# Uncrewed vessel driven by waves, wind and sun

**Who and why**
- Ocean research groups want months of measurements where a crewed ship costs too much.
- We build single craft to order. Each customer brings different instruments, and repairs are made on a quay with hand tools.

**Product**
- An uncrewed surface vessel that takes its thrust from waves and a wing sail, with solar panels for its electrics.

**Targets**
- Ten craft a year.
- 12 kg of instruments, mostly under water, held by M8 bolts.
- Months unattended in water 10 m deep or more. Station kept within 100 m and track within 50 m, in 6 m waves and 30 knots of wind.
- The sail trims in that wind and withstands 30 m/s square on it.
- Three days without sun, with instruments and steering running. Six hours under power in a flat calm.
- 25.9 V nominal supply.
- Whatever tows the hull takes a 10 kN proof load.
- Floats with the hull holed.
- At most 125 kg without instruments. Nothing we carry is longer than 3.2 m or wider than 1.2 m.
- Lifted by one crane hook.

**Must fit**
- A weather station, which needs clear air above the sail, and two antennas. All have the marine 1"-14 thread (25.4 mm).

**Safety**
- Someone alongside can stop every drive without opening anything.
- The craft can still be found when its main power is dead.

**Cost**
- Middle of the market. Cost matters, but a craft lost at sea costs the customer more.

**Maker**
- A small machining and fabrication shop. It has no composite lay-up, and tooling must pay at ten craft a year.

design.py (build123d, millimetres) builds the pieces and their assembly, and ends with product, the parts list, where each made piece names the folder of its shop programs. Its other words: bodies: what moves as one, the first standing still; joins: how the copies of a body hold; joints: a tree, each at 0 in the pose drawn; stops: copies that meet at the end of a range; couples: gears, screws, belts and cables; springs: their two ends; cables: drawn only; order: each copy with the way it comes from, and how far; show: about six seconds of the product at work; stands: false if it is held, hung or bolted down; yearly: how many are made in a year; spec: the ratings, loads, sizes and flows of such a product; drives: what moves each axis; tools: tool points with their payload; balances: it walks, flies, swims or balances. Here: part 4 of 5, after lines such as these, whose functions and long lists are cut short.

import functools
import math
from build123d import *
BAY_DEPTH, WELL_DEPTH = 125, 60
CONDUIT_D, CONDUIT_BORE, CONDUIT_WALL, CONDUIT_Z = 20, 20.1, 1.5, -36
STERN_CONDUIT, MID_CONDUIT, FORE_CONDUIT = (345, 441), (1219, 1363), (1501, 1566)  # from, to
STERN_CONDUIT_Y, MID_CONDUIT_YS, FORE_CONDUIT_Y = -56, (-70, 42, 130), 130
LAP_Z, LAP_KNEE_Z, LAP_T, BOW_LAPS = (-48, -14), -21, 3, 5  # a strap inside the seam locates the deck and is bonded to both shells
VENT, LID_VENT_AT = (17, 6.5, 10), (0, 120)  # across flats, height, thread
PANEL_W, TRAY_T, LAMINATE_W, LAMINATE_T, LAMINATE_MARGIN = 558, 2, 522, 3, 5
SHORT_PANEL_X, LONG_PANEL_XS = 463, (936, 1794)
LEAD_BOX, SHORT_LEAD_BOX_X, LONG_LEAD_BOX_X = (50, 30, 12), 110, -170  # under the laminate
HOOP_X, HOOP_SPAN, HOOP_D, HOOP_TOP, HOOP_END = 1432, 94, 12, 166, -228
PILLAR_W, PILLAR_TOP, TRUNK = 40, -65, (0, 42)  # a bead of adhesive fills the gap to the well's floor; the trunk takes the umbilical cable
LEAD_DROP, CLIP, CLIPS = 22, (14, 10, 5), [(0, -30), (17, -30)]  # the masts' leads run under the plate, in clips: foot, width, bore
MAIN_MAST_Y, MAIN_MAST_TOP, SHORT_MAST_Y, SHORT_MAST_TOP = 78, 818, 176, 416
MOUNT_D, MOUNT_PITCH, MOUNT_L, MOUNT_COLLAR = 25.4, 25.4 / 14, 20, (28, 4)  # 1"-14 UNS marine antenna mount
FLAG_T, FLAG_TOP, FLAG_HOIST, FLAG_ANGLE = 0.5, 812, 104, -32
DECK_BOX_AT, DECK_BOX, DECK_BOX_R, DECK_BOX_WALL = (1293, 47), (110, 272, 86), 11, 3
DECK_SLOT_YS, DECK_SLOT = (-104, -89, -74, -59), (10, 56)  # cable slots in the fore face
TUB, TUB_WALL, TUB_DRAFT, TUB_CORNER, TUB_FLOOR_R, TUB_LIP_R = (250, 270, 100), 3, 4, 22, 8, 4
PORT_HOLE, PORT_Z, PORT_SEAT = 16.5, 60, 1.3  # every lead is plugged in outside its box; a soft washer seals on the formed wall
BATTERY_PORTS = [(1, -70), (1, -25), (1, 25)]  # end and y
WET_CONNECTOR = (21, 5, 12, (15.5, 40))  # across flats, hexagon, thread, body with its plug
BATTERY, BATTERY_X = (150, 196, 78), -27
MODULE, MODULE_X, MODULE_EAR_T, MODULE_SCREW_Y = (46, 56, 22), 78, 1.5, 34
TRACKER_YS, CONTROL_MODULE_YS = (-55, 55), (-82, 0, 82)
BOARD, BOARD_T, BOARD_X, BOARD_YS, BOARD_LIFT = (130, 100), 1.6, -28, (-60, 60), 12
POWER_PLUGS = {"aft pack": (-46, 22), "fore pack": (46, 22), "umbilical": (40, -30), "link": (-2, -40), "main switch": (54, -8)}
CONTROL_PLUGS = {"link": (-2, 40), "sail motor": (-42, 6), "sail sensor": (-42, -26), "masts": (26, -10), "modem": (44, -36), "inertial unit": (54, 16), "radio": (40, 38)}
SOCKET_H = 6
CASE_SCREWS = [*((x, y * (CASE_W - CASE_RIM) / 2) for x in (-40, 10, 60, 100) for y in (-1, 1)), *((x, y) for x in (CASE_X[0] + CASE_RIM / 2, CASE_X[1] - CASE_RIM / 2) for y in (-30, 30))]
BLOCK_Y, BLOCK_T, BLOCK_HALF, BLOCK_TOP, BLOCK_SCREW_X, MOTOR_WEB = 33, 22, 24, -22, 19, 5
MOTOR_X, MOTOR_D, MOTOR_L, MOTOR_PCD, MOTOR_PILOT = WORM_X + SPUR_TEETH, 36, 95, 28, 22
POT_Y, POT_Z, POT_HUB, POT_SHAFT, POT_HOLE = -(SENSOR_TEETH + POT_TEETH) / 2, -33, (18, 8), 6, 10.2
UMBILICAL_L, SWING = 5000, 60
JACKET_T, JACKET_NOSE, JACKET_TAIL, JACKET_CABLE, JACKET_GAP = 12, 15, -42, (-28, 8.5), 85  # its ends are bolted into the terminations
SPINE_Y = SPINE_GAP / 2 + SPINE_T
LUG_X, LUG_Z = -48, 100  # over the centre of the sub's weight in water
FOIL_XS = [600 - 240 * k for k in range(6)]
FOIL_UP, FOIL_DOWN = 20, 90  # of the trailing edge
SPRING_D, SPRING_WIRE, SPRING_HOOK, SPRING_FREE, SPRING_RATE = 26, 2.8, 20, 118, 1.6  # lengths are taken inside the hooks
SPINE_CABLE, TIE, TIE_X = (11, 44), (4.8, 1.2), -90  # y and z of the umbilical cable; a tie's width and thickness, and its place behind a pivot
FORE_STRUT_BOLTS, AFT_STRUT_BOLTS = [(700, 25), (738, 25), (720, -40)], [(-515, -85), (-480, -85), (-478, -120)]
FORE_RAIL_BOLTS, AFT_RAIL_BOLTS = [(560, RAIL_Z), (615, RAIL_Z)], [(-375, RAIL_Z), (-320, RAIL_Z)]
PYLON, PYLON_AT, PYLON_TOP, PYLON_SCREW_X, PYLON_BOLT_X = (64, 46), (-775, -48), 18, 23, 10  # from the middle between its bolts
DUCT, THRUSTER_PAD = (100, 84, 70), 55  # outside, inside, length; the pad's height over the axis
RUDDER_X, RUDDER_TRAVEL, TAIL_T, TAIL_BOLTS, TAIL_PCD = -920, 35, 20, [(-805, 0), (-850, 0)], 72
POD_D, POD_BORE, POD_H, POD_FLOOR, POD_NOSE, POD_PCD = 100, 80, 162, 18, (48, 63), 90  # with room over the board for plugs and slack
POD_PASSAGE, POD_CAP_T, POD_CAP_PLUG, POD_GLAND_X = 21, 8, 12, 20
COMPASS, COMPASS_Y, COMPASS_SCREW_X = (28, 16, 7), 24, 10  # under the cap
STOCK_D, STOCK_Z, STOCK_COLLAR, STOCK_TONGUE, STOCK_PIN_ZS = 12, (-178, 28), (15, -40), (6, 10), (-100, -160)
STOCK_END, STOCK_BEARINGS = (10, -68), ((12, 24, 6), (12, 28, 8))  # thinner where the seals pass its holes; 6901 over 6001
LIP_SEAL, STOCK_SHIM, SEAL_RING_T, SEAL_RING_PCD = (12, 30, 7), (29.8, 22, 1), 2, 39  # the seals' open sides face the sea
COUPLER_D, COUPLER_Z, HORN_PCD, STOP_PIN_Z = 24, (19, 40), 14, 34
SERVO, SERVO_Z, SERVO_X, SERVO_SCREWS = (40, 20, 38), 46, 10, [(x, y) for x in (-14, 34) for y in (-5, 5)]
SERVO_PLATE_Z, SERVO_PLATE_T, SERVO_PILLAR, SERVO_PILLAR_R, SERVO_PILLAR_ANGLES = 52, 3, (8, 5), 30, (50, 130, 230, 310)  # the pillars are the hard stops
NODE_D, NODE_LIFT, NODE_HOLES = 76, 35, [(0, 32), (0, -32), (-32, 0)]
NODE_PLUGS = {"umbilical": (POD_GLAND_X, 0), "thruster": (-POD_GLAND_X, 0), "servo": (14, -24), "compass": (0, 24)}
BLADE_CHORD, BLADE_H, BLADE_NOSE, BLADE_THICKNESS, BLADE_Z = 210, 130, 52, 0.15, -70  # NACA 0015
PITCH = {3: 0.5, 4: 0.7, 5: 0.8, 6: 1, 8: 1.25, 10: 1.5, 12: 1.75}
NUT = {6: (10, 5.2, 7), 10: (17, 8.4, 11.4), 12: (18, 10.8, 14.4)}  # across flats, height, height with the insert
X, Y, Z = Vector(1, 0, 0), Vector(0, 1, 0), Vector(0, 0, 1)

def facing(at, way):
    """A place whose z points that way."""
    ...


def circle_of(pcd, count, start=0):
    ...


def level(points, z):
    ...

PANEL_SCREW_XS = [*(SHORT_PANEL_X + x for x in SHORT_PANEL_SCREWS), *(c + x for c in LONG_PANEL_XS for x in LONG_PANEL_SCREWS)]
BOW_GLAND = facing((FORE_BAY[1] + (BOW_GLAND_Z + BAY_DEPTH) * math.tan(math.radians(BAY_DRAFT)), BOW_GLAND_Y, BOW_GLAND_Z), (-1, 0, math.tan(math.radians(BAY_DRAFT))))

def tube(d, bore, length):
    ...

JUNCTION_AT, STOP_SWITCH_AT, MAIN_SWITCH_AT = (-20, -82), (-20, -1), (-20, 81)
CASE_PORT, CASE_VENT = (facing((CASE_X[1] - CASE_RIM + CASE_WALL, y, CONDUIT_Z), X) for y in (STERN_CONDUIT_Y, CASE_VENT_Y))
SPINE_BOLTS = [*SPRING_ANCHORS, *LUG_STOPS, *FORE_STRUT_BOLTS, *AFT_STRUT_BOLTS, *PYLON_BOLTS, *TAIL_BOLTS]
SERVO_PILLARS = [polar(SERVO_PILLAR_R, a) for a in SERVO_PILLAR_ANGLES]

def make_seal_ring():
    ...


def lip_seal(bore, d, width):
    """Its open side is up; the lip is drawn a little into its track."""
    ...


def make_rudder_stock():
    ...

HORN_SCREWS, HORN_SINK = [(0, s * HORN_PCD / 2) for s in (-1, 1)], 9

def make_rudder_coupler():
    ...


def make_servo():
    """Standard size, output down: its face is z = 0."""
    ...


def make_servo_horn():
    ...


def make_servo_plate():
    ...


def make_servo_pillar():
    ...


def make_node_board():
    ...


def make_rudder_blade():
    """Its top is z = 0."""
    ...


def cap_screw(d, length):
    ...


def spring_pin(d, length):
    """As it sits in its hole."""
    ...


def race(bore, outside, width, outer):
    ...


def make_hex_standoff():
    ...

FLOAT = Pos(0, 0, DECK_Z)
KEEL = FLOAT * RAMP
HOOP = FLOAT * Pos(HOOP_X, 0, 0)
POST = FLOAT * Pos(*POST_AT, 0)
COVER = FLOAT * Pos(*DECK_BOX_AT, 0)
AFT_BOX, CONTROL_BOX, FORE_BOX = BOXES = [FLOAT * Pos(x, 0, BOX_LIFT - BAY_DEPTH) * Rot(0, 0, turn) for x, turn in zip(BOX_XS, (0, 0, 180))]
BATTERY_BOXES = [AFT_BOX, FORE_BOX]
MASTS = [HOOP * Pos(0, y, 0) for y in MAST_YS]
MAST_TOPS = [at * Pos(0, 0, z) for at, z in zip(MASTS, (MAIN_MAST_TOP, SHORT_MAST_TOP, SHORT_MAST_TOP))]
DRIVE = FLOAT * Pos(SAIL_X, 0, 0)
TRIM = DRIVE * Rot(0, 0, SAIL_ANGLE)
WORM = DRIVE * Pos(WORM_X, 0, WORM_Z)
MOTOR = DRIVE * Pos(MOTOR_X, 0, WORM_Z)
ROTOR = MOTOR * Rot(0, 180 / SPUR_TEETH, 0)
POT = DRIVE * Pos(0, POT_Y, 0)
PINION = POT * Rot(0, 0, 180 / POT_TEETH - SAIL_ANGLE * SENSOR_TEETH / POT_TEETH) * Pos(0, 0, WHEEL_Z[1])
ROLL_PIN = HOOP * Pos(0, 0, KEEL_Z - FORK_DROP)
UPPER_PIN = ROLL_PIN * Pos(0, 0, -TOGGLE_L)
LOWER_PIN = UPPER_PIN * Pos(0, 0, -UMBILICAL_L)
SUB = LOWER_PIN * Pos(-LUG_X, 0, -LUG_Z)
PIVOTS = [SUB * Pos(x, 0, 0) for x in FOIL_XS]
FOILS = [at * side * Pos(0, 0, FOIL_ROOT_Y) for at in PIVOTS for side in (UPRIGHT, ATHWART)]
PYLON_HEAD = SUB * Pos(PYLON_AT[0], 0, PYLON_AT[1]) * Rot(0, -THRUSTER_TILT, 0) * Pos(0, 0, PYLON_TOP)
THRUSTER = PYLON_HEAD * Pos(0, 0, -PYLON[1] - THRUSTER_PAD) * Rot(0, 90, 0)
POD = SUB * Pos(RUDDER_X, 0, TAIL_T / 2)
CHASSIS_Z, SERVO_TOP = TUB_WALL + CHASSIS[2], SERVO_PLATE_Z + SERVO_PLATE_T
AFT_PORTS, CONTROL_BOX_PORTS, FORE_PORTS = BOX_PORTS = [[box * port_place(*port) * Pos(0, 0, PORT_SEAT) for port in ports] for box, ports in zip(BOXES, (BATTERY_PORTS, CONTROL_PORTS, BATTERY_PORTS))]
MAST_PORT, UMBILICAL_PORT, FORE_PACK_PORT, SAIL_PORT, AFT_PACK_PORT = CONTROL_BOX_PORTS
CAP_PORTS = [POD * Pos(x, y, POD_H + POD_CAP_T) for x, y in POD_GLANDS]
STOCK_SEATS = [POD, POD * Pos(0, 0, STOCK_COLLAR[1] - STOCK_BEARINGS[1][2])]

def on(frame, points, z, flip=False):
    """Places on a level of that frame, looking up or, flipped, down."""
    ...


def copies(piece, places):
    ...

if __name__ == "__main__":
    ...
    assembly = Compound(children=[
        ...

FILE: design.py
        STOCK_SEATS[0] * race(*STOCK_BEARINGS[0], True),  # Top bearing outer-1
        STOCK_SEATS[0] * race(*STOCK_BEARINGS[0], False),  # Top bearing inner-1
        STOCK_SEATS[1] * race(*STOCK_BEARINGS[1], True),  # Stock bearing outer-1
        STOCK_SEATS[1] * race(*STOCK_BEARINGS[1], False),  # Stock bearing inner-1
        POD * Pos(0, 0, 2 * LIP_SEAL[2] - POD_NOSE[1]) * tube(*STOCK_SHIM),  # Stock shim-1
        *copies(lip_seal(*LIP_SEAL), [POD * Pos(0, 0, k * LIP_SEAL[2] - POD_NOSE[1]) * Rot(180, 0, 0) for k in (2, 1)]),  # Lip seal
        POD * Pos(0, 0, -POD_NOSE[1] - SEAL_RING_T) * make_seal_ring(),  # Seal ring-1
        *copies(cap_screw(3, 8), on(POD, circle_of(SEAL_RING_PCD, 3), -POD_NOSE[1] - SEAL_RING_T, flip=True)),  # Seal ring screw
        POD * make_rudder_stock(),  # Rudder stock-1
        POD * Pos(0, 0, BLADE_Z) * make_rudder_blade(),  # Rudder blade-1
        *copies(spring_pin(4, 30), [POD * facing((0, -15, z), Y) for z in STOCK_PIN_ZS]),  # Blade pin
        POD * make_rudder_coupler(),  # Rudder coupler-1
        POD * facing((COUPLER_D / 2, 0, STOP_PIN_Z), -X) * spring_pin(6, 45),  # Rudder stop pin-1
        *copies(cap_screw(3, 16), on(POD, HORN_SCREWS, COUPLER_Z[0] + HORN_SINK, flip=True)),  # Horn screw
        POD * Pos(0, 0, SERVO_Z) * make_servo(),  # Rudder servo-1
        POD * Pos(0, 0, SERVO_Z) * make_servo_horn(),  # Servo horn-1
        *copies(cap_screw(3, 6), on(POD, SERVO_SCREWS, SERVO_TOP + 2.5)),  # Servo screw
        POD * Pos(0, 0, SERVO_PLATE_Z) * make_servo_plate(),  # Servo plate-1
        *copies(make_servo_pillar(), on(POD, SERVO_PILLARS, POD_FLOOR)),  # Servo pillar
        *copies(cap_screw(4, 45), on(POD, SERVO_PILLARS, SERVO_TOP)),  # Pillar screw
        *copies(make_hex_standoff(), on(POD, NODE_HOLES, SERVO_TOP)),  # Node standoff
        POD * Pos(0, 0, SERVO_TOP + NODE_LIFT) * make_node_board(),  # Node board-1
        *copies(cap_screw(3, 6), on(POD, NODE_HOLES, SERVO_TOP + NODE_LIFT + BOARD_T)),  # Node screw
    ])


# ======== The product ========

ALU, ALU_SHEET, ALU_SECTION, STAINLESS, ACETAL = "aluminium 6061-T6", "aluminium 5052-H32", "aluminium 6063-T6", "stainless steel 316", "acetal (POM)"
HULL_BLUE, SAIL_BLUE, BRIGHT, DARK, BLACK, WHITE = "#4dbfe0", "#2173d9", "stainless steel", "#33363b paint", "#121418 paint", "#f4f5f6 plastic"


def made(material, finish, *names, **more):
    return {name: {"folder": name.lower().replace(" ", "_"), "material": material, "finish": finish, **more} for name in names}


def standard(size, *names, finish=BRIGHT):
    """Fasteners and bearings are A4 stainless unless a finish is given."""
    return {name: {"bought": size, "finish": finish, **({"material": STAINLESS} if finish == BRIGHT else {})} for name in names}


def unit(name, what, finish, grams, threads=(), **more):
    return {name: {"bought": what, "finish": finish, "grams": grams, **({"threads": list(threads)} if threads else {}), **more}}


def thread(at, d, depth, pitch=None, male=False):
    return {"male": male, "d": d, "pitch": pitch or PITCH[d], "from": list(at.position), "to": list((at * Pos(0, 0, -depth)).position)}


def some(name, *numbers):
    return [f"{name}-{k}" for k in numbers]


def run(name, count, start=0):
    return some(name, *range(start + 1, start + count + 1))


def one(*names):
    return [f"{name}-1" for name in names]


def join(kind, these, those):
    """Joins each of these to those: in pairs if they are as many, else each to each."""
    pairs = zip(these, those) if len(these) == len(those) else ((a, b) for a in these for b in those)
    return [[a, b, kind] for a, b in pairs]


def put(names, way=None, travel=0, **more):
    return {"put": names, **({"from": list(way), "travel": travel} if way else {}), **more}


def group(name, *steps):
    return {"group": name, "steps": list(steps)}


def point(frame, x=0, y=0, z=0):
    return [round(v, 3) for v in (frame * Pos(x, y, z)).position]


def heading(frame, way):
    return (frame * Pos(way)).position - frame.position


def hinge(name, base, body, frame, axis, **more):
    return {"name": name, "type": "hinge", "on": base, "moves": body, "at": point(frame), "axis": list(axis), **more}


def via(frame, *corners, body="float"):
    """Corners of a cable's run, in that frame."""
    return [(body, (frame * Pos(corner)).position) for corner in corners]


def along(place, *heights, body="float"):
    """Corners on the axis of a gland, a bore or a mast."""
    return via(place, *((0, 0, z) for z in heights), body=body)


def cable(d, *stretches, finish="black rubber"):
    """Each corner is bent to five diameters, or as wide as the straights beside it allow."""
    owners, corners = zip(*(corner for stretch in stretches for corner in stretch))
    legs = [b - a for a, b in zip(corners, corners[1:])]
    wanted = [0, *(5 * d * math.tan(math.radians(u.get_angle(v)) / 2) for u, v in zip(legs, legs[1:])), 0]
    room = [min(1, 0.96 * leg.length / max(a + b, 1)) for leg, a, b in zip(legs, wanted, wanted[1:])]
    bends = [want * min(room[max(k - 1, 0):k + 1]) for k, want in enumerate(wanted)]
    through = []
    for k, leg in enumerate(legs):
        way = leg.normalized()
        for end, at in ((k, corners[k] + way * bends[k]), (k + 1, corners[k + 1] - way * bends[k + 1])):
            if end > k or k == 0 or bends[k] > 0.5:
                through.append([owners[end], [round(v, 2) for v in at], list(way)])
    return {"d": d, "finish": finish, "through": through}


SAIL_MOTOR = "planetary gear motor 36 mm, 24 V 25 W, 71:1, 56 rpm, 3 N m, 6 N m peak"
POTENTIOMETER = "contactless potentiometer 5 V, absolute over 4 turns, endless, with no stop"
SERVO_NAME = "servo, standard size, 7.4 V, 1.5 N m rated, 6.5 N m peak, absolute magnetic encoder"
THRUSTER_NAME = "ducted brushless thruster 24 V 150 W, 40 N, with built-in controller"
MOUNT_THREAD = [thread(facing((0, 0, 0), -Z), MOUNT_D, 24, MOUNT_PITCH)]
CONNECTOR = "wet-mate bulkhead connector M16x1.5, keyed, {}, with its sealing ring and moulded plug"
CONNECTOR_THREAD = [thread(Pos(), 16, WET_CONNECTOR[2], 1.5, male=True)]
WORM_BEARING_NAME = "angular contact ball bearing 7001 AC, 12 x 28 x 8"

pieces = {
    **made("ASA", f"{HULL_BLUE} plastic", "Hull", "Deck", "Side lap"),
    **made("PA12", "#e4e4df plastic", "Bow lap", "Port lap", "Starboard lap"),
    **made("ASA", f"{SAIL_BLUE} plastic", "Port skin", "Starboard skin"),
    **made("PA12", f"{HULL_BLUE} paint", "Deck box"),
    **made("PA12", DARK, "Foil tip", "Rudder blade"),
    **made("ABS", "#8d9296 plastic", "Pillar", "Bulkhead", "Box post", "Battery tub", "Control tub", "Deck box base", "Root rib", "Middle rib", "Upper rib"),
    **made("acrylic", "#f4f5f6 translucent plastic", "Post cap"),  # opal
    **made("PVC", "#8d9296 plastic", "Stern conduit", "Mid conduit", "Fore conduit", "Cable trunk", "Drain", "Panel bearer"),
    **made("PVC", "#121418 plastic", "Bow post", "Post head"),
    **made("phenolic laminate", f"{HULL_BLUE} paint", "Fin"),
    **made("HDPE", "#1b1d20 plastic", "Fore strut", "Aft strut"),
    **made("TPU", "#1b1d20 plastic", "Umbilical jacket"),
    **made("fabric", "#e0203a fabric", "Flag"),
    **made("rubber NBR", "black rubber", "Housing gasket"),
    **made(ACETAL, "#1b1d20 plastic", "Rudder housing", "Housing cap", "Stiffener leaf"),
    **made(ACETAL, "#ecebe4 plastic", "Foil bush", "Eye bush", "Hook sleeve", "Sensor gear", "Sensor pinion"),
    **made("steel C45", "steel", "Worm", "Spur gear", "Wheel spacer"),
    **made("FR4", "green", "Power board", "Control board", "Node board"),
    **made(ALU, "aluminium", "Deck strip", "Bow pad", "Fin pad", "Box lid", "Mast plate", "Post flange", "Head mount", "Spar", "End block", "Motor block", "Servo plate", "Servo pillar", "Rudder coupler"),
    **made(ALU, DARK, "Stern plate", "Drive housing", "Sail flange", "Sail foot", "Tail arm", "Thruster pylon"),
    **made(ALU, "#8b9097 paint", "Bearing sleeve", "Shaft gland"),
    **made(ALU, BLACK, "Main mast", "Short mast"),
    **made(ALU_SHEET, "aluminium", "Short tray", "Long tray", "Box ring", "Battery chassis", "Control chassis", "Battery strap", "Sensor bracket"),
    **made(ALU_SECTION, "aluminium", "Fin angle"),
    **made(ALU_SECTION, DARK, "Foil"),
    **made(STAINLESS, BRIGHT, "Bow handle", "Handle collar", "Hoop spacer", "Lifting hoop", "Hoop bar", "Hoop collar", "Fork base", "Fork cheek", "Fork brace", "Toggle eye", "Toggle cheek", "Mast foot", "Frame tube", "Frame sleeve", "Frame grid", "Grab rail", "Guard post", "Guard bar"),
    **made(STAINLESS, BRIGHT, "Sail shaft", "Hub washer", "Umbilical pin", "Termination half", "Spine plate", "Spacer", "Payload rail", "Pivot shaft", "Limit shaft", "Rudder stock", "Seal ring"),
    **standard("ISO7380 M3x8", "Head mount screw"),
    **standard("ISO7380 M4x10", "Junction screw"),
    **standard("ISO7380 M4x12", "Deck box screw", "Lid screw"),
    **standard("ISO7380 M5x10", "Panel screw"),
    **standard("ISO7380 M5x12", "Sleeve screw"),
    **standard("ISO7380 M5x14", "Mast plate screw"),
    **standard("ISO7380 M6x12", "Fin screw"),
    **standard("ISO7380 M6x16", "Sail screw"),
    **standard("ISO7380 M6x20", "Box screw"),
    **standard("ISO7380 M6x25", "Fin bolt"),
    **standard("ISO7380 M6x40", "Termination bolt"),
    **standard("ISO7380 M6x50", "Spine bolt", "Stop bolt", "Fin anode bolt"),
    **standard("ISO7380 M8x20", "Hub screw"),
    **standard("ISO4762 M3x6", "Board screw", "Servo screw", "Node screw"),
    **standard("ISO4762 M3x8", "Seal ring screw"),
    **standard("ISO4762 M3x10", "Motor screw"),
    **standard("ISO4762 M3x16", "Horn screw", "Compass screw"),
    **standard("ISO4762 M4x6", "Chassis screw"),
    **standard("ISO4762 M4x8", "Bracket screw"),
    **standard("ISO4762 M4x10", "Mast foot screw"),
    **standard("ISO4762 M4x16", "Gland screw", "Cap screw"),
    **standard("ISO4762 M4x45", "Block screw", "Pillar screw"),
    **standard("ISO4762 M5x12", "Housing screw"),
    **standard("ISO4762 M5x14", "Post screw"),
    **standard("ISO4762 M5x25", "Frame screw"),
    **standard("ISO4762 M5x30", "Tail screw"),
    **standard("ISO4762 M5x55", "Thruster screw"),
    **standard("ISO4762 M6x50", "Rail bolt"),
    **standard("ISO4762 M6x80", "Anode bolt"),
    **standard("ISO10642 M3x10", "Foil screw"),
    **standard("ISO4026 M3x6", "Pinion set screw"),
    **standard("ISO4026 M5x5", "Gear set screw", finish="blackened steel"),
    **standard("ISO7040 M6", "Fin nut", "Stop nut", "Termination nut", "Spine nut", "Rail nut", "Anode nut"),
    **standard("ISO7040 M10", "Handle nut"),
    **standard("ISO7040 M12", "Lock nut"),
    **standard("ISO4035 M10x0.75", "Potentiometer nut"),
    **standard("ISO7089 M12", "Washer"),
    **standard("ISO2338 5x10", "Block dowel"),
    **standard("ISO2338 5x14", "Housing dowel"),
    **standard("STANDOFF M3x12", "Board standoff"),
    **standard("BEARING 6001", "Stock bearing outer", "Stock bearing inner"),
    **standard("BEARING 6901", "Top bearing outer", "Top bearing inner"),
    **standard("ORING 58x2", "Gland seal", finish="black rubber"),
    **standard("ORING 42x3", "Beacon buffer", finish="black rubber"),
    **standard("ORING 48x3", "Post seal", finish="black rubber"),
    **standard("ORING 80x3", "Sleeve seal", finish="black rubber"),
    **standard("ORING 75x3", "Cap seal", finish="black rubber"),
    **standard("GLAND M12", "Small gland", finish="black plastic"),
    **standard("GLAND M16", "Cable gland", finish="black plastic"),
    **unit("Power connector", CONNECTOR.format("4 pins, 16 A"), "black plastic", 60, CONNECTOR_THREAD),
    **unit("Sail connector", CONNECTOR.format("6 pins, 5 A"), "black plastic", 60, CONNECTOR_THREAD),
    **unit("Mast connector", CONNECTOR.format("10 pins and 2 coaxial lines"), "black plastic", 60, CONNECTOR_THREAD),
    **unit("Umbilical connector", CONNECTOR.format("4 pins, 16 A"), "black plastic", 60, CONNECTOR_THREAD),
    **unit("Small gland nut", "gland lock nut M12x1.5", "black plastic", 1, [thread(Pos(0, 0, 4), 12, 4, 1.5)]),
    **unit("Cable bush", "split push-in cable bush 13 x 5, nylon", "black plastic", 0.8, material="PA6"),
    **unit("Trunk bush", "split push-in cable bush 17 x 8.5, nylon", "black plastic", 1, material="PA6"),
    **unit("Conduit bush", "split push-in cable bush 17 x 8.5, nylon", "black plastic", 1, material="PA6"),
    **unit("Cable clip", "bonded stand-off cable clip for 5 mm, nylon", "black plastic", 1, material="PA6"),
    **unit("Gland washer", "sealing washer for M16 glands, EPDM", "black rubber", 0.3, material="rubber EPDM"),
    **unit("Small gland washer", "sealing washer for M12 glands, EPDM", "black rubber", 0.2, material="rubber EPDM"),
    **unit("Lid gasket", "O-ring 345 x 3, EPDM, 50 Shore A", "black rubber", 9, material="rubber EPDM"),
    **unit("Drain valve", "push-in duckbill non-return valve for a 17 mm bore, EPDM", "black rubber", 2, material="rubber EPDM"),
    **unit("Gland nut", "gland lock nut M16x1.5", "black plastic", 2, [thread(Pos(0, 0, 5), 16, 5, 1.5)]),
    **unit("Node standoff", "hexagon standoff M3x35, male and female", "brass", 7, [thread(Pos(), 3, 6, male=True), thread(Pos(0, 0, NODE_LIFT), 3, 8)]),
    **unit("Main bearing outer", "angular contact ball bearing 7206, 30 x 62 x 16", "steel", 130),
    **unit("Main bearing inner", "angular contact ball bearing 7206, 30 x 62 x 16", "steel", 70),
    **unit("Worm bearing outer", WORM_BEARING_NAME, "steel", 14),
    **unit("Worm bearing inner", WORM_BEARING_NAME, "steel", 7),
    **unit("Worm shim", "shim washer DIN 988 20x28x0.5", "steel", 1),
    **unit("Worm wheel", "throated worm wheel, module 2, 40 teeth, right hand, CuSn12, bore 30 with DIN 6885 keyway", "bronze", 830, material="phosphor bronze"),
    **unit("Blade pin", "slotted spring pin ISO 8752 4x30, stainless", BRIGHT, 2),
    **unit("Rudder stop pin", "slotted spring pin ISO 8752 6x45, stainless", BRIGHT, 6),
    **unit("Spar pin", "slotted spring pin ISO 8752 8x50, stainless", BRIGHT, 12),
    **unit("Bearing shim", "shim washer DIN 988 50x62x0.5", "steel", 4),
    **unit("Stock shim", "shim washer DIN 988 22x30x1, stainless", BRIGHT, 2),
    **unit("Cable tie", "cable tie 4.8 mm, UV-stable nylon", "black plastic", 1, material="PA6"),
    **unit("Wheel key", "parallel key DIN 6885 A 8x7x32", "steel", 13),
    **unit("Hub key", "parallel key DIN 6885 A 8x7x22", BRIGHT, 9),
    **unit("Lip seal", "rotary shaft seal 12 x 30 x 7, NBR, pressure type 5 bar, stainless spring", "black rubber", 6, material="rubber NBR"),
    **unit("Shaft seal", "rotary shaft seal 30 x 40 x 7, NBR, rubber-covered, stainless spring", "black rubber", 6, material="rubber NBR"),
    **unit("End cap", "gearbox sealing cap 50 x 5, NBR, rubber-covered", "black rubber", 12, material="rubber NBR"),
    **unit("Foil spring", f"extension spring with hooks, stainless 316, wire {SPRING_WIRE}, outside {SPRING_D}, free length {SPRING_FREE} inside the hooks, {SPRING_RATE} N/mm, initial tension 7 N", BRIGHT, 105, material=STAINLESS),
    "Flag band": {"bought": "woven polyester band, 8 mm", "finish": "#121418 fabric", "material": "fabric"},
    **unit("Foam core", "two-part polyurethane pouring resin that rises to a rigid closed-cell core, 32 kg/m3", "#e6dfc4 plastic", 3400, material="resin"),
    **unit("Vent", "membrane vent M12x1.5, IP68, with its sealing ring", "black plastic", 3, [thread(Pos(), 12, VENT[2], 1.5, male=True)]),
    **unit("Rope", "wire rope 7x19, 5 mm, stainless 316, 14 kN", BRIGHT, 470, material=STAINLESS),
    **unit("Ferrule", "swage stop for 5 mm wire rope, stainless 316", BRIGHT, 15, material=STAINLESS),
    **unit("Anode", "zinc anode 120 x 40 x 16, bolt-on", "zinc", 460, material="zinc"),
    **unit("Fin anode", "zinc disc anode 28 x 12, bolt-on", "zinc", 48, material="zinc"),
    **unit("Sail motor", SAIL_MOTOR, "steel", 480, [thread(at, 3, 7) for at in level(circle_of(MOTOR_PCD, 4, 45), 0)]),
    **unit("Sail motor shaft", SAIL_MOTOR, "steel", 20),
    **unit("Potentiometer", POTENTIOMETER, "#27479c plastic", 18, [thread(Pos(0, 0, 8), 10, 8, 0.75, male=True)]),
    **unit("Potentiometer shaft", POTENTIOMETER, "steel", 6),
    **unit("Rudder servo", SERVO_NAME, "#b5252b paint", 78),
    **unit("Servo horn", SERVO_NAME, "aluminium", 5, [thread(at, 3, 4.5) for at in level(HORN_SCREWS, COUPLER_Z[1] - SERVO_Z + 4.5)]),
    **unit("Thruster", THRUSTER_NAME, "#1b1d20 plastic", 400, [thread(facing((-THRUSTER_PAD, 0, s * PYLON_SCREW_X), -X), 5, 10) for s in (-1, 1)]),
    **unit("Propeller", THRUSTER_NAME, "#2f6fb3 plastic", 80),
    **unit("Short solar panel", "marine solar laminate 18 V 35 W", "#39445f plastic", 560),
    **unit("Long solar panel", "marine solar laminate 18 V 60 W", "#39445f plastic", 950),
    **unit("Battery", "lithium-ion battery pack 25.9 V 25 Ah with protection board, thermistor, enable line and 15 A fuse", "#2a5caa plastic", 4600),
    **unit("Battery pad", "self-adhesive foam tape 25 x 3", "black rubber", 2, material="foam"),
    **unit("Charge tracker", "potted boost MPPT solar charger 29.4 V 4 A", "black plastic", 110),
    **unit("Data logger", "data logger 9-36 V 0.5 W with leak probe and a fused output", "#5d6168 plastic", 80),
    **unit("Satellite modem", "satellite short-burst modem 12 V 1.5 W", "aluminium", 90),
    **unit("Inertial unit", "inertial wave sensor with compass 5 V 0.4 W", "#d9772b paint", 70),
    **unit("Sub compass", "potted tilt-compensated compass with humidity sensor, 5 V 0.1 W, I2C", "#d9772b plastic", 6),
    **unit("Radio", "short-range data radio 12 V 1 W", "aluminium", 80),
    **unit("Mast junction", "potted IP68 junction block, five ports", "black plastic", 160),
    **unit("Stop switch", "sealed magnetic stop switch 30 V 1 A, latching", "#c8281e plastic", 120),
    **unit("Main switch", "sealed magnetic switch 30 V 1 A, latching", "black plastic", 120),
    **unit("Weather station", "ultrasonic weather station 12 V 1 W, 1-14 UNS mount", WHITE, 280, MOUNT_THREAD),
    **unit("Satellite antenna", "marine satellite and radio antenna, 1-14 UNS mount", WHITE, 190, MOUNT_THREAD),
    **unit("Positioning antenna", "marine GNSS antenna with receiver, 5 V, serial, 1-14 UNS mount", WHITE, 190, MOUNT_THREAD),
    **unit("Beacon", "satellite tracker and strobe beacon 24 V 1 W, with built-in backup", "#e8b423 plastic", 320),
}

TOGGLE = [*one("Toggle eye", "Umbilical pin"), *run("Toggle cheek", 2), *some("Spacer", 11, 12), *run("Stop bolt", 2), *run("Stop nut", 2), "Eye bush-3", "Washer-3", "Lock nut-3"]
UMBILICAL = [*run("Eye bush", 2), *run("Termination half", 4), *run("Termination bolt", 4), *run("Termination nut", 4), *run("Rope", 2), *run("Ferrule", 4), *run("Stiffener leaf", 4), "Umbilical jacket-1"]
CAP_FITTINGS = one("Cable gland", "Umbilical connector")
SUB_FRAME = [
    *run("Spine plate", 2), *run("Spacer", 10), *run("Spine bolt", len(SPINE_BOLTS)), *run("Spine nut", len(SPINE_BOLTS)), *run("Foil bush", 12), *run("Foil spring", 6), *run("Cable tie", 2),
    *one("Fore strut", "Aft strut"), *run("Payload rail", 2), *run("Rail bolt", 4), *run("Rail nut", 4), *run("Anode", 2), *run("Anode bolt", 2), *run("Anode nut", 2),
    "Umbilical pin-2", "Washer-4", "Lock nut-4", *one("Thruster pylon", "Thruster", "Tail arm"), *run("Thruster screw", 2), *run("Tail screw", 4),
    *one("Rudder housing", "Housing cap", "Cap seal", "Stock shim", "Seal ring", "Rudder servo", "Servo plate", "Node board"), *run("Cap screw", 6), *CAP_FITTINGS,
    *one("Gland washer", "Sub compass", "Top bearing outer", "Stock bearing outer"), *run("Compass screw", 2),
    *run("Lip seal", 2), *run("Seal ring screw", 3), *run("Servo screw", 4), *run("Servo pillar", 4), *run("Pillar screw", 4), *run("Node standoff", 3), *run("Node screw", 3),
]
SKINS, RIBS = one("Port skin", "Starboard skin"), one("Root rib", "Middle rib", "Upper rib")
LAPS = ["Starboard lap-1", "Side lap-1", *run("Bow lap", BOW_LAPS), "Side lap-2", "Port lap-1"]  # end to end round the seam
THROUGH_HULL = [*run("Hoop spacer", 2), *run("Drain", 3), "Cable trunk-1"]
ROWS = range(len(FOIL_XS))

bodies = {
    "float": ["Hull-1"],
    "sail": [*one("Sail shaft", "Wheel key", "Hub key", "Wheel spacer", "Worm wheel", "Sensor gear", "Sail flange", "Hub washer", "Hub screw", "Sail foot", "Spar", "Spar pin"), *run("Main bearing inner", 2), *run("Sail screw", 6), *RIBS, *SKINS],
    "worm": [*one("Worm", "Spur gear", "Gear set screw"), *run("Worm bearing inner", 2)],
    "motor shaft": ["Sail motor shaft-1", "Spur gear-2", "Gear set screw-2"],
    "sensor shaft": one("Potentiometer shaft", "Sensor pinion", "Pinion set screw"),
    "toggle": TOGGLE,
    "umbilical": UMBILICAL,
    "sub": SUB_FRAME,
    **{f"foil pair {k + 1}": [*run("Pivot shaft", 1, k), *run("Limit shaft", 1, k), *run("Hook sleeve", 1, k), *run("Foil", 2, 2 * k), *run("Foil tip", 2, 2 * k), *run("Foil screw", 4, 4 * k)] for k in ROWS},
    "rudder": [*one("Rudder stock", "Rudder blade", "Rudder coupler", "Rudder stop pin", "Servo horn", "Top bearing inner", "Stock bearing inner"), *run("Blade pin", 2), *run("Horn screw", 2)],
    "propeller": ["Propeller-1"],
}

# Welds are TIG. Shells, laps and ABS parts are bonded with methacrylate (nylon after priming), metal tubes with epoxy, laminates and hard points with elastic polyurethane.
# Screws without lock nuts get threadlocker in metal and sealant in plastics; the fin's screws are bedded in sealant. The sail drive is packed with grease.
# The foils' anodised bores and their screws get barrier paste; the sub's anodes are changed between missions.
joins = [
    *join("glue", one("Hull"), [*one("Deck", "Fin pad", "Foam core"), *LAPS, *run("Pillar", 2), *run("Bulkhead", 2), *THROUGH_HULL]),
    *join("glue", one("Deck"), [*run("Deck strip", 2), *one("Bow pad", "Stern conduit", "Fore conduit", "Deck box base", "Foam core"), *LAPS, *run("Mid conduit", 3), *THROUGH_HULL, *run("Box post", 12)]),
    *join("glue", LAPS, [*LAPS[1:], LAPS[0]]),
    *join("glue", run("Pillar", 2) * 2, [*run("Bulkhead", 2), *run("Hoop spacer", 2)]),
    *join("glue", run("Panel bearer", 6), some("Box lid", 1, 1, 2, 2, 3, 3)),
    *join("glue", run("Handle collar", 2), one("Deck")),  # bedded in sealant; the nuts hold them
    *join("glue", run("Cable clip", 2), one("Mast plate")),
    *join("glue", one("Post flange", "Bow post", "Post head"), one("Bow post", "Post head", "Post cap")),
    *join("glue", [*one("Main mast"), *run("Short mast", 2)] * 2, run("Mast foot", 3) + run("Head mount", 3)),
    *join("glue", ["Short tray-1", *run("Long tray", 2)], ["Short solar panel-1", *run("Long solar panel", 2)]),
    *join("glue", [*run("Battery chassis", 2), "Control chassis-1"], [*run("Battery tub", 2), "Control tub-1"]),
    *join("glue", run("Battery pad", 4), some("Battery", 1, 1, 2, 2)),
    *join("glue", RIBS, SKINS),
    *join("glue", [SKINS[0], "Root rib-1", "Sail foot-1", *RIBS[1:]], [SKINS[1], "Sail foot-1", *["Spar-1"] * 3]),
    *join("glue", run("Foil tip", 12), run("Foil", 12)),
    *join("tie", run("Flag band", 2), one("Main mast")),
    *join("tie", run("Cable tie", 2), some("Spine plate", 2)),
    *join("sew", run("Flag band", 2), one("Flag")),
    *join("weld", one("Bow handle"), run("Handle collar", 2)),
    *join("weld", one("Lifting hoop"), ["Hoop bar-1", *run("Hoop collar", 2)]),
    *join("weld", one("Fork base"), [*run("Fork cheek", 2), *run("Fork brace", 4)]),
    *join("weld", run("Fork brace", 4), some("Fork cheek", 1, 1, 2, 2)),
    *join("weld", one("Toggle eye"), run("Toggle cheek", 2)),
    *join("weld", one("Frame grid"), [*run("Frame tube", 2), *run("Grab rail", 2), *run("Guard post", 2)]),
    *join("weld", one("Guard bar"), run("Guard post", 2)),
    *join("crimp", run("Ferrule", 4), run("Rope", 2) * 2),
    *join("press", run("Cable bush", 4), [*one("Mast plate") * 3, "Bow pad-1"]),
    *join("press", [*run("Trunk bush", 2), *run("Conduit bush", 2)], [*one("Fork base", "Cable trunk"), *run("Mid conduit", 2)]),
    *join("press", run("Drain valve", 3), run("Drain", 3)),
    *join("press", run("Shaft seal", 2), one("Shaft gland")),
    *join("press", run("Board standoff", 8), one("Control chassis")),  # self-clinching; their heads and knurls aren't drawn
    *join("press", [*run("Housing dowel", 2), *run("Block dowel", 4), "End cap-1"], one("Drive housing")),
    *join("press", run("Main bearing outer", 2), one("Drive housing", "Bearing sleeve")),  # the upper ring is a push fit that gland and shim set
    *join("press", run("Main bearing inner", 2), one("Sail shaft")),
    *join("press", run("Worm bearing outer", 2), one("Motor block", "End block")),
    *join("press", run("Worm bearing inner", 2), one("Worm")),
    *join("press", [*one("Top bearing outer", "Stock bearing outer"), *run("Lip seal", 2)], one("Rudder housing")),
    *join("press", [*one("Top bearing inner", "Stock bearing inner"), *run("Blade pin", 2)], one("Rudder stock")),
    *join("press", one("Rudder stop pin", "Spar pin"), one("Rudder coupler", "Sail foot")),
    *join("press", run("Foil bush", 12), run("Spine plate", 2) * 6),
    *join("press", some("Eye bush", 1, 1, 2, 2, 3), [*run("Termination half", 4), "Toggle eye-1"]),
]

joints = [
    hinge("sail", "float", "sail", DRIVE, Z),  # it turns all round, and so feathers in a wind from any side
    hinge("worm", "float", "worm", WORM, Y),
    hinge("motor shaft", "float", "motor shaft", MOTOR, Y),
    hinge("sensor shaft", "float", "sensor shaft", POT * Pos(0, 0, POT_Z), Z),
    hinge("roll pin", "float", "toggle", ROLL_PIN, X, range=[-SWING, SWING], holds_by="load"),
    hinge("upper pin", "toggle", "umbilical", UPPER_PIN, Y, range=[-SWING, SWING], holds_by="load"),
    hinge("lower pin", "umbilical", "sub", LOWER_PIN, Y, range=[-SWING, SWING], holds_by="load"),
    *(hinge(f"foil {k + 1}", "sub", f"foil pair {k + 1}", PIVOTS[k], Y, range=[-FOIL_DOWN, FOIL_UP], holds_by="load") for k in ROWS),
    hinge("rudder", "sub", "rudder", POD, Z, range=[-RUDDER_TRAVEL, RUDDER_TRAVEL]),
    hinge("propeller", "sub", "propeller", THRUSTER, heading(THRUSTER, Z)),
]

stops = [
    *({"joint": "roll pin", "at": at, "between": [cheek, "Fork cheek-1"]} for at, cheek in zip((-SWING, SWING), run("Toggle cheek", 2))),
    *({"joint": "upper pin", "at": at, "between": ["Termination half-1", spacer]} for at, spacer in zip((SWING, -SWING), some("Spacer", 11, 12))),
    *({"joint": "lower pin", "at": at, "between": ["Termination half-3", spacer]} for at, spacer in zip((SWING, -SWING), some("Spacer", 7, 8))),
    *({"joint": f"foil {k + 1}", "at": at, "between": [f"Limit shaft-{k + 1}", "Spine plate-1"]} for k in ROWS for at in (-FOIL_DOWN, FOIL_UP)),
]


def dry_box(k):
    """Loads and closes box k: aft, control, fore."""
    first, connectors = (
        (0, run("Power connector", 3)),
        (3, ["Mast connector-1", *some("Power connector", 4, 5), "Sail connector-1", "Power connector-6"]),
        (8, run("Power connector", 3, 6)),
    )[k]
    if k == 1:
        inside = [
            group("control chassis", put(one("Control chassis")), put(run("Board standoff", 8), -Z, 20)),
            put(["@control chassis"], Z, 120),
            put(one("Control board", "Power board", "Satellite modem", "Inertial unit", "Radio"), Z, 120),
            put([*run("Board screw", 8), *run("Chassis screw", 6, 8)], Z, 120),
        ]
    else:
        n = k // 2
        inside = [
            put(run("Battery chassis", 1, n), Z, 120),
            put([*run("Battery", 1, n), *(["Charge tracker-3", "Data logger-1"] if n else run("Charge tracker", 2))], Z, 120),
            put(run("Battery pad", 2, 2 * n), Z, 40),
            put(run("Battery strap", 2, 2 * n), Z, 120),
            put(run("Chassis screw", 8, 14 * n), Z, 120),
        ]
    fittings = []
    for n, (connector, port) in enumerate(zip(connectors, BOX_PORTS[k])):
        out = heading(port, Z)
        fittings += [put(run("Gland washer", 1, first + n + 1), out, 5), put([connector], out, 15), put(run("Gland nut", 1, first + n), path=[list(-out * 11), [0, 0, 80]])]
    tub_name = ("Battery tub-1", "Control tub-1", "Battery tub-2")[k]
    lid = group(f"lid {k + 1}", put(run("Box lid", 1, k)), put([*run("Vent", 1, k + 1), *run("Panel bearer", 2, 2 * k)], Z, 15), put([*run("Small gland nut", 1, k + 2), *run("Lid gasket", 1, k)], -Z, 10))
    closing = [lid, put([f"@lid {k + 1}"], Z, 20), put(run("Lid screw", 12, 12 * k), Z, 20)]
    return group(f"dry box {k + 1}", put([tub_name]), put(run("Box ring", 1, k), -Z, 120), *inside, *fittings, *closing)


def foil_pair(k):
    return [
        put(run("Hook sleeve", 1, k), -Z, 90),
        put([*run("Pivot shaft", 1, k), *run("Limit shaft", 1, k)], Y, 250),
        *(step for n, way in ((2 * k, -Y), (2 * k + 1, Y)) for step in (
            group(f"foil {n + 1}", put(run("Foil", 1, n)), put(run("Foil tip", 1, n), way, 30)),
            put([f"@foil {n + 1}"], way, 160),
            put(run("Foil screw", 2, 2 * n), heading(FOILS[n], Y), 20),
        )),
    ]


BOW_WAY, CHORD, SPAN = heading(BOW_GLAND, Z), heading(TRIM, X), heading(TRIM, Y)

order = [
    put(one("Hull")),
    put([*one("Fin pad"), *run("Bulkhead", 2)], Z, 220),
    put(run("Pillar", 2), Z, 220),
    put(one("Foam core"), in_place="poured"),  # round waxed formers for the bays and tubes, then cut level
    put(run("Side lap", 2), Z, 40),
    put(["Port lap-1", *some("Bow lap", 1, 3, 5)], Z, 40),
    put(["Starboard lap-1", *some("Bow lap", 2, 4)], Z, 40),
    group(
        "deck",
        put(one("Deck")),
        put([*run("Deck strip", 2), "Bow pad-1"], -Z, 140),
        put(one("Stern conduit", "Fore conduit"), path=[[100, 0, 0], [0, 0, 90]]),
        put(run("Mid conduit", 3), path=[[-160, 0, 0], [0, 0, 70]]),
        put([*run("Box post", 12), "Deck box base-1"], Z, 140),
        put(one("Small gland washer"), BOW_WAY, 5),
        put(one("Small gland", "Vent"), BOW_WAY, 12),
        put(run("Small gland nut", 2), -BOW_WAY, 10),
        group("handle", put(one("Bow handle")), put(run("Handle collar", 2), -Z, 40)),
        put(["@handle"], Z, 40),
        put(run("Handle nut", 2), -Z, 30),
    ),
    put(["@deck"], Z, 200),
    put(THROUGH_HULL, Z, 220),  # bonded in the holes of both shells, so that the shells close on their seam alone
    put(run("Drain valve", 3), -Z, 30),
    put(run("Conduit bush", 2), X, 15),
    put(some("Trunk bush", 2), Z, 80),
    group("mast plate", put(one("Mast plate")), put(run("Cable clip", 2), -Z, 10)),
    put(["@mast plate"], Z, 40),
    put(run("Mast plate screw", 4), Z, 20),
    put(run("Cable bush", 4), Z, 20),
    group("hoop", put(one("Lifting hoop")), put(one("Hoop bar"), Y, 20), put(run("Hoop collar", 2), -Z, 260)),
    put(["@hoop"], Z, 260),
    group("fork", put(one("Fork base")), put(run("Fork cheek", 2), -Z, 20), put(run("Fork brace", 4), -Z, 20), put(one("Trunk bush"), -Z, 10)),
    put(["@fork"], -Z, 50),
    put(run("Washer", 2), -Z, 100),
    put(run("Lock nut", 2), -Z, 100),
    group(
        "toggle",
        put(one("Toggle eye")),
        put(some("Toggle cheek", 1), -Y, 20),
        put(some("Toggle cheek", 2), Y, 20),
        put(some("Eye bush", 3), X, 40),
        put(some("Spacer", 11, 12), -Z, 60),
        put(run("Stop bolt", 2), -Y, 60),
        put(run("Stop nut", 2), Y, 20),
    ),
    put(["@toggle"], -Z, 60),
    put(some("Umbilical pin", 3), X, 70),
    put(some("Washer", 5), -X, 30),
    put(some("Lock nut", 5), -X, 30),
    group("fin", put(one("Fin")), put(some("Fin angle", 1), Y, 20), put(some("Fin angle", 2), -Y, 20), put(run("Fin bolt", 4), -Y, 30), put(run("Fin nut", 4), Y, 20)),
    put(["@fin"], heading(KEEL, -Z), 30),
    put(run("Fin screw", 6), heading(KEEL, -Z), 30),
    put(some("Fin anode", 1), -Y, 20),
    put(one("Fin anode bolt"), -Y, 60),
    put(some("Fin anode", 2), Y, 30),
    put(some("Fin nut", 5), Y, 20),

    group(
        "sail drive",
        put(one("Drive housing")),
        put(["Sail connector-2", "Vent-5"], X, 15),
        put(run("Housing dowel", 2), Z, 20),
        put(run("Block dowel", 4), Z, 80),
        put(one("Main bearing outer", "Main bearing inner"), Z, 80),
        put(one("Wheel spacer"), Z, 80),
        put(one("Worm wheel"), Z, 80),
        group(
            "worm set",
            put(one("Worm")),
            *(step for k, way, name in ((1, Y, "Motor block-1"), (2, -Y, "End block-1")) for step in (
                put([f"Worm bearing outer-{k}", f"Worm bearing inner-{k}"], way, 50),
                put([f"Worm shim-{k}"], way, 50),
                put([name], way, 50),
            )),
            put(one("Sail motor", "Sail motor shaft"), -Y, 45),
            put(run("Motor screw", 4), Y, 15),
            put(some("Spur gear", 1), Y, 20),
            put(some("Spur gear", 2), Y, 20),
            put(some("Gear set screw", 1), Z, 10),
            put(some("Gear set screw", 2), heading(ROTOR, Z), 10),
        ),
        put(["@worm set"], path=[[5, 0, 0], [0, 0, 80]]),
        put(run("Block screw", 4), Z, 70),
        group(
            "sensor",
            put(one("Sensor bracket")),
            put(one("Potentiometer", "Potentiometer shaft"), -Z, 40),
            put(one("Potentiometer nut"), Z, 30),
            put(one("Sensor pinion"), Z, 20),
            put(one("Pinion set screw"), heading(PINION, -Y), 10),
        ),
        put(["@sensor"], Z, 80),
        put(run("Bracket screw", 2), Z, 80),
        put(one("Sensor gear"), Z, 40),
        group("shaft", put(one("Sail shaft")), put(one("Wheel key"), CHORD, 10)),
        put(["@shaft"], Z, 90),
        put(one("Housing gasket"), Z, 110),
        group("drive cover", put(one("Bearing sleeve")), put(one("Sleeve seal"), -Z, 10), put(one("Stern plate"), -Z, 10), put(run("Sleeve screw", 6), -Z, 20)),
        put(["@drive cover"], Z, 110),
        put(run("Housing screw", len(CASE_SCREWS)), Z, 20),
        put(["Main bearing outer-2", "Main bearing inner-2"], Z, 80),
        put(one("End cap"), -Z, 10),  # once both bearings are pressed home on the anvil
        put(one("Bearing shim"), Z, 60),
        group("gland", put(one("Shaft gland")), put(one("Gland seal"), -Z, 10), put(some("Shaft seal", 1), Z, 25), put(some("Shaft seal", 2), Z, 25)),
        put(["@gland"], Z, 60),
        put(run("Gland screw", 4), Z, 20),
    ),
    put(["@sail drive"], Z, 100),
    group("stern frame", put(one("Frame grid")), put(run("Frame tube", 2), -Z, 20), put([*run("Grab rail", 2), *run("Guard post", 2)], Z, 30), put(one("Guard bar"), Z, 20)),
    put(["@stern frame"], Z, 110),
    put(run("Frame sleeve", 4), Z, 20),
    put(run("Frame screw", 4), Z, 40),
    put(one("Hub key"), CHORD, 10),
    put(one("Sail flange"), Z, 50),
    put(one("Hub washer"), Z, 10),
    put(one("Hub screw"), Z, 30),
    *(step for k in range(3) for step in (dry_box(k), put([f"@dry box {k + 1}"], Z, 140))),
    put(run("Box screw", 12), Z, 40),
    put(one("Mast junction", "Stop switch", "Main switch"), Z, 20),
    put(run("Junction screw", 6), Z, 20),
    put(one("Deck box"), Z, 100),
    put(run("Deck box screw", 2), -X, 15),
    put(run("Deck box screw", 2, 2), X, 15),
    put(run("Mast foot", 3), Z, 20),
    put(run("Mast foot screw", 12), Z, 20),
    put([*one("Main mast"), *run("Short mast", 2)], Z, 50),
    put(run("Flag band", 2), in_place="tied"),
    put(one("Flag"), heading(Rot(0, 0, FLAG_ANGLE), Y), 40),
    put(run("Head mount", 3), Z, 50),
    put(run("Head mount screw", 3), -Y, 15),
    put(one("Weather station", "Satellite antenna", "Positioning antenna"), Z, 30),
    group("post", put(one("Post flange")), put(one("Bow post"), Z, 30), put(one("Post head"), Z, 20), put(one("Post cap"), Z, 20), put(one("Beacon buffer"), -Z, 180), put(one("Beacon"), -Z, 200), put(one("Post seal"), -Z, 10)),
    put(["@post"], Z, 20),
    put(run("Post screw", 4), Z, 20),
    put(["Short tray-1", *run("Long tray", 2)], Z, 20),
    put(["Short solar panel-1", *run("Long solar panel", 2)], Z, 20),
    put(run("Panel screw", 2 * len(PANEL_SCREW_XS)), Z, 20),
    group(
        "umbilical",
        put(one("Umbilical jacket")),
        put(run("Rope", 2), Y, 20),  # through the soft jacket's slits
        put(run("Ferrule", 2), Z, 30),
        put(run("Ferrule", 2, 2), -Z, 30),
        put(some("Stiffener leaf", 1, 4), -Y, 20),
        put(some("Stiffener leaf", 2, 3), Y, 20),
        put(some("Termination half", 1, 4), -Y, 20),
        put(some("Termination half", 2, 3), Y, 20),
        put(run("Termination bolt", 4), -Y, 50),
        put(run("Termination nut", 4), Y, 20),
        put(run("Eye bush", 2), Y, 40),
    ),
    put(["@umbilical"], -Z, 80),
    put(some("Umbilical pin", 1), -Y, 70),
    put(some("Washer", 3), Y, 30),
    put(some("Lock nut", 3), Y, 30),
    group(
        "sub",
        put(some("Spine plate", 1)),
        put(run("Spine bolt", len(SPINE_BOLTS)), -Y, 60),
        group("thruster", put(one("Thruster", "Propeller")), put(one("Thruster pylon"), heading(PYLON_HEAD, Z), 20), put(run("Thruster screw", 2), heading(PYLON_HEAD, Z), 60)),
        put([*run("Spacer", 8), *one("Fore strut", "Aft strut", "Tail arm")], Y, 60),
        put(["@thruster"], Y, 80),
        put(some("Spine plate", 2), Y, 40),
        put(run("Spine nut", len(SPINE_BOLTS)), Y, 20),
        put(some("Foil bush", *range(1, 13, 2)), -Y, 20),
        put(some("Foil bush", *range(2, 13, 2)), Y, 20),
        put(some("Payload rail", 1), -Y, 20),
        put(some("Anode", 1), -Y, 20),
        put([*run("Rail bolt", 4), *run("Anode bolt", 2)], -Y, 100),
        put(some("Spacer", 9, 10), Y, 80),
        put(some("Payload rail", 2), Y, 50),
        put(some("Anode", 2), Y, 40),
        put([*run("Rail nut", 4), *run("Anode nut", 2)], Y, 20),
        *(step for k in ROWS for step in foil_pair(k)),
        put(run("Foil spring", 6), -Z, 90),
        group(
            "rudder module",
            put(one("Rudder housing")),
            group("stock", put(one("Rudder stock")), put(one("Top bearing outer", "Top bearing inner"), Z, 40), put(one("Stock bearing outer", "Stock bearing inner"), -Z, 150)),
            put(["@stock"], -Z, 100),
            put(one("Stock shim"), -Z, 140),
            put(some("Lip seal", 1), -Z, 140),
            put(some("Lip seal", 2), -Z, 140),
            put(one("Seal ring"), -Z, 140),
            put(run("Seal ring screw", 3), -Z, 15),
            put(run("Servo pillar", 4), Z, 120),
            group(
                "servo",
                put(one("Servo plate")),
                put(one("Rudder servo", "Servo horn"), Z, 30),
                put(run("Servo screw", 4), Z, 15),
                put(run("Node standoff", 3), Z, 15),
                put(one("Rudder coupler"), -Z, 20),
                put(run("Horn screw", 2), -Z, 30),
                put(one("Rudder stop pin"), -X, 30),
            ),
            put(["@servo"], Z, 120),
            put(run("Pillar screw", 4), Z, 120),
            put(one("Node board"), Z, 50),
            put(run("Node screw", 3), Z, 50),
            group("cap", put(one("Housing cap")), put(one("Cap seal", "Sub compass"), -Z, 15), put(run("Compass screw", 2), -Z, 20), put(one("Gland washer"), Z, 5), put(CAP_FITTINGS, Z, 15)),
            put(["@cap"], Z, 20),
            put(run("Cap screw", 6), Z, 20),
        ),
        put(["@rudder module"], Z, 200),
        put(run("Tail screw", 4), -Z, 40),
        put(one("Rudder blade"), -Z, 120),
        put(run("Blade pin", 2), Y, 40),
    ),
    put(["@sub"], -Z, 80),
    put(some("Umbilical pin", 2), -Y, 70),
    put(some("Washer", 4), Y, 30),
    put(some("Lock nut", 4), Y, 30),
    put(run("Cable tie", 2), in_place="tied"),
    group(
        "wing",
        put(one("Sail foot")),
        put(one("Root rib"), Z, 60),
        put(one("Spar"), Z, 70),
        put(one("Spar pin"), SPAN, 60),
        put(one("Middle rib"), Z, 290),
        put(one("Upper rib"), Z, 30),
        put(one("Port skin"), SPAN, 60),
        put(one("Starboard skin"), -SPAN, 60),
    ),
    put(["@wing"], Z, 40),
    put(run("Sail screw", 6), Z, 20),
]

POWER_BOARD, CONTROL_BOARD = (CONTROL_BOX * Pos(BOARD_X, y, TUB_WALL + BOARD_LIFT + BOARD_T) for y in BOARD_YS[::-1])
NODE_BOARD = POD * Pos(0, 0, SERVO_TOP + NODE_LIFT + BOARD_T)
MODULE_TOP, BATTERY_FACE = CHASSIS_Z + MODULE[2], BATTERY_X + BATTERY[0] / 2
LEAD_Z, BESIDE_BOX, JUNCTION_Z = TRAY_T - LEAD_BOX[2] / 2, -153, 45
PIGTAIL, PLUG_TIP = -WET_CONNECTOR[2], WET_CONNECTOR[3][1]


def plug(board, at, rise, body="float"):
    """Down onto a board's socket."""
    return via(board, (*at, rise), (*at, SOCKET_H), body=body)


def onto_module(box, y, z=PORT_Z + 3, x=MODULE_X):
    return via(box, (x, y, z), (x, y, MODULE_TOP))


def conduit_run(span, y, z=CONDUIT_Z, margins=(0, 0)):
    return via(FLOAT, (span[0] - margins[0], y, z), (span[1] + margins[1], y, z))


def into_junction(port, riser, top):
    """Up through the mast plate's window, over in a loop and through a slot of the deck box."""
    y = DECK_SLOT_YS[port]
    return [*via(HOOP, (*riser, top)), *via(COVER, (DECK_BOX[0] / 2 + 14, y, JUNCTION_Z), (JUNCTION_AT[0] + MODULE[0] / 2, y, JUNCTION_Z))]


def mast_lead(k, port, riser, top, *under):
    return cable(5, along(MAST_TOPS[k], MOUNT_COLLAR[1] + 24), along(MASTS[k], -LEAD_DROP), via(HOOP, *((*at, -LEAD_DROP) for at in (*under, riser))), into_junction(port, riser, top))


def bonding_wire(*bolts):
    """From nut to nut, on the sub's port side."""
    a, b = (Vector(x, SPINE_Y + 4, z) for x, z in bolts)
    flat = (b - a).normalized() * NUT[6][0] / 2
    return via(SUB, a + flat, b - flat, body="sub")


def pigtail(d, port, *onward, side=0, finish="#8d9296 plastic"):
    """From the back of a connector into its box."""
    return cable(d, along(port * Pos(0, side, 0), PIGTAIL, PIGTAIL - 5 * d), *onward, finish=finish)


def panel_lead(start, turn, y, port):
    """It lies in a loop on a lid, so that the panel is lifted aside before its plug is pulled."""
    drop = along(port, PLUG_TIP + 22, PLUG_TIP)
    return cable(5, via(FLOAT * Pos(0, 0, LEAD_Z), (start, 0, 0), (turn, 0, 0), (turn, y, 0), (drop[0][1].X, y, 0)), drop)


# Supply rails
#   Panels, 18 V, 2 + 3.3 + 3.3 A: each by its own lead and plug to a charge tracker, and on to a pack.
#   Bus, 25.9 V, 13 A: two packs with 15 A fuses, each by a 2.5 mm2 cable, two contacts a pole and an ideal diode of its own, so that neither feeds the other.
#   The main switch lies in the packs' enable line: when it is off, all their outputs are dead.
#   Drives, 25.9 V, 11 A: from the bus through the stop relay. The stop switch and the watchdog's transistor lie in series with its coil.
#   Sub, 25.9 V, 8 A: from the drives rail through a 10 A fuse and the umbilical's 16 A connectors. The thruster has a very fast 10 A fuse of its own on the node board.
#   Sail, 25.9 V, 2.9 A: from the drives rail through a 3 A fuse and the link.
#   12 V, 1 A: fused converter on the power board. 5 V, 1 A: converter on the control board, fed by the link.
#   7.4 V, 5 A: converter on the node board, from the sub's rail.
# Drivers and inputs
#   Sail motor, 2.9 A peak: bridge on the control board, sail lead. Its worm is the brake.
#   Sail potentiometer, 5 V: analogue input of the control board, sail lead.
#   Rudder servo and its encoder, 5 A peak: node board, servo lead. Thruster, 6 A: node board, thruster lead. Both by the umbilical cable.
#   Sub compass, with the pod's leak warning: I2C port of the node board. It gives the heading that the rudder steers, and the umbilical's twist against the float's compass.
#   Weather station, positioning antenna, stop switch and main switch: mast junction, then the mast trunk to the boards.
#   Satellite and radio antenna: two coaxial lines in the same trunk, to modem and radio.
#   Modem, inertial unit and radio: serial ports of the control board. The logger stands alone on the fore pack, and feeds the beacon.
cables = [
    # Panels and packs
    panel_lead(SHORT_PANEL_X + SHORT_LEAD_BOX_X - LEAD_BOX[0] / 2, 490, -62, AFT_PORTS[0]),
    panel_lead(LONG_PANEL_XS[0] + LONG_LEAD_BOX_X - LEAD_BOX[0] / 2, 640, -40, AFT_PORTS[1]),
    panel_lead(LONG_PANEL_XS[1] + LONG_LEAD_BOX_X + LEAD_BOX[0] / 2, 1800, 42, FORE_PORTS[1]),
    pigtail(4, AFT_PORTS[0], onto_module(AFT_BOX, -70)),
    pigtail(4, AFT_PORTS[1], onto_module(AFT_BOX, 44, 48, 90)),
    pigtail(4, FORE_PORTS[1], onto_module(FORE_BOX, -48, x=84)),
    *(cable(4, via(box, (BATTERY_FACE, y, 50)), onto_module(box, y, 50, BATTERY_FACE + 20), finish="#b5252b plastic") for box in BATTERY_BOXES for y in (-36, 36)),
    *(cable(6, along(port, PIGTAIL), via(box, (BATTERY_FACE, y, PORT_Z + 5)), finish="#b5252b plastic") for box, port, y in ((AFT_BOX, AFT_PORTS[2], BATTERY_PORTS[2][1]), (FORE_BOX, FORE_PORTS[0], BATTERY_PORTS[0][1]))),
    cable(8, along(AFT_PORTS[2], PLUG_TIP, PLUG_TIP + 26), along(AFT_PACK_PORT, PLUG_TIP + 26, PLUG_TIP)),
    cable(8, along(FORE_PORTS[0], PLUG_TIP, PLUG_TIP + 24), conduit_run((MID_CONDUIT[0], FORE_CONDUIT[1]), FORE_CONDUIT_Y, margins=(12, 20))[::-1], along(FORE_PACK_PORT, PLUG_TIP + 15, PLUG_TIP)),
    # Control box
    *(pigtail(6, port, plug(POWER_BOARD, POWER_PLUGS[name], 48), finish="#b5252b plastic") for name, port in (("aft pack", AFT_PACK_PORT), ("fore pack", FORE_PACK_PORT), ("umbilical", UMBILICAL_PORT))),
    *(pigtail(3, SAIL_PORT, plug(CONTROL_BOARD, CONTROL_PLUGS[name], 46), side=side) for name, side in (("sail motor", -2), ("sail sensor", 2))),
    pigtail(5, MAST_PORT, plug(CONTROL_BOARD, CONTROL_PLUGS["masts"], 52)),
    pigtail(2.5, MAST_PORT * Pos(4, 0, 0), plug(POWER_BOARD, POWER_PLUGS["main switch"], 38)),
    pigtail(2.5, MAST_PORT, onto_module(CONTROL_BOX, -84, x=MODULE_X + 6), side=-4.5, finish="#b98a55 plastic"),
    pigtail(2.5, MAST_PORT, via(CONTROL_BOX, (MODULE_X + 16, -40, 46)), onto_module(CONTROL_BOX, CONTROL_MODULE_YS[2], 46, MODULE_X + 16), side=4.5, finish="#b98a55 plastic"),
    cable(4, plug(POWER_BOARD, POWER_PLUGS["link"], 34)[::-1], plug(CONTROL_BOARD, CONTROL_PLUGS["link"], 34), finish="#8d9296 plastic"),
    *(cable(3, plug(CONTROL_BOARD, CONTROL_PLUGS[name], 30)[::-1], onto_module(CONTROL_BOX, y, 46), finish="#8d9296 plastic") for name, y in zip(("modem", "inertial unit", "radio"), (-96, -16, 62))),
    # Sail drive
    cable(6, along(SAIL_PORT, PLUG_TIP, PLUG_TIP + 22), via(FLOAT, (795, BESIDE_BOX, -64), (459, BESIDE_BOX, -46), (459, STERN_CONDUIT_Y, CONDUIT_Z - 1)), along(DRIVE * CASE_PORT, PLUG_TIP)),
    cable(3, along(Pos(0, 0, 2) * DRIVE * CASE_PORT, PIGTAIL), via(DRIVE, (MOTOR_X, STERN_CONDUIT_Y, CONDUIT_Z + 2), (MOTOR_X, BLOCK_Y + BLOCK_T - MOTOR_WEB - MOTOR_L, CONDUIT_Z + 2))),
    cable(3, along(Pos(0, 0, -2) * DRIVE * CASE_PORT, PIGTAIL, PIGTAIL - 8), via(DRIVE, (MOTOR_X - 10, POT_Y - 4, -48), (11, POT_Y - 4, -48))),
    # Masts, deck box and bow post
    cable(8, along(MAST_PORT, PLUG_TIP, PLUG_TIP + 15), via(FLOAT, (MID_CONDUIT[0] - 12, MID_CONDUIT_YS[0], CONDUIT_Z), (HOOP_X - 18, MID_CONDUIT_YS[0], CONDUIT_Z)), into_junction(3, (-18, MID_CONDUIT_YS[0]), 56)),
    mast_lead(0, 2, (0, -84), 78),
    mast_lead(1, 1, (17, -106), 92, (17, SHORT_MAST_Y - 36)),
    mast_lead(2, 0, (0, -124), 62),
    *(cable(4, via(COVER, (a[0], a[1] + MODULE[1] / 2, JUNCTION_Z), (b[0], b[1] - MODULE[1] / 2, JUNCTION_Z))) for a, b in ((JUNCTION_AT, STOP_SWITCH_AT), (STOP_SWITCH_AT, MAIN_SWITCH_AT))),
    pigtail(4, FORE_PORTS[2], onto_module(FORE_BOX, 48, x=84)),
    cable(5, along(FORE_PORTS[2], PLUG_TIP, PLUG_TIP + 22), via(FLOAT, (1640, BESIDE_BOX, -68), (1974, BESIDE_BOX, -55)), along(FLOAT * BOW_GLAND, 42, -30), along(POST, -56, 0)),
    # Umbilical, with a plug at each end and a slack loop at its pins, and the sub
    cable(
        8,
        along(UMBILICAL_PORT, PLUG_TIP, PLUG_TIP + 15),
        via(FLOAT, (MID_CONDUIT[0] - 12, TRUNK[1], CONDUIT_Z)),
        via(HOOP, (*TRUNK, CONDUIT_Z), (*TRUNK, -WELL_DEPTH - 2)),
        via(ROLL_PIN, (*TRUNK, 12), (-30, 130, 12)),
        via(UPPER_PIN, (-80, 80, -45), (JACKET_CABLE[0], 0, -56), body="umbilical"),
        via(LOWER_PIN, (JACKET_CABLE[0], 0, 56), (-80, 80, 50), body="umbilical"),
        via(SUB, (LUG_X - 160, 85, LUG_Z + 20), (LUG_X - 210, 0, LUG_Z), (LUG_X - 270, *SPINE_CABLE), (RUDDER_X + 95, *SPINE_CABLE), body="sub"),
        via(POD, (95, 0, POD_H + 93), body="sub"),
        along(CAP_PORTS[1], 85, PLUG_TIP, body="sub"),
    ),
    cable(6, along(CAP_PORTS[1], PIGTAIL, body="sub"), via(NODE_BOARD, (*NODE_PLUGS["umbilical"], SOCKET_H), body="sub")),  # the leads under the cap are drawn without their service loops
    cable(3, via(POD, (0, COMPASS_Y, POD_H - POD_CAP_PLUG - COMPASS[2]), body="sub"), via(NODE_BOARD, (*NODE_PLUGS["compass"], SOCKET_H), body="sub"), finish="#8d9296 plastic"),
    cable(3, bonding_wire(AFT_RAIL_BOLTS[0], AFT_STRUT_BOLTS[2]), finish="#3f8f3a plastic"),  # joins the spine to the anodes; drawn without its ring lugs
    cable(6, plug(NODE_BOARD, NODE_PLUGS["thruster"], POD_H - 27, "sub")[::-1], via(SUB, (RUDDER_X - 20, -70, POD_H + 74), (RUDDER_X + 30, -70, 90), (-800, -36, -20), body="sub"), via(THRUSTER, (-56, -30, 45), (-16, -10, 47), body="sub")),
    cable(3, via(POD, (NODE_PLUGS["servo"][0], -SERVO[1] / 2, 72), (*NODE_PLUGS["servo"], 72), (*NODE_PLUGS["servo"], SERVO_TOP + NODE_LIFT), body="sub"), finish="#b5252b plastic"),
]


def foils_at(angle):
    return {f"foil {k + 1}": angle for k in ROWS}
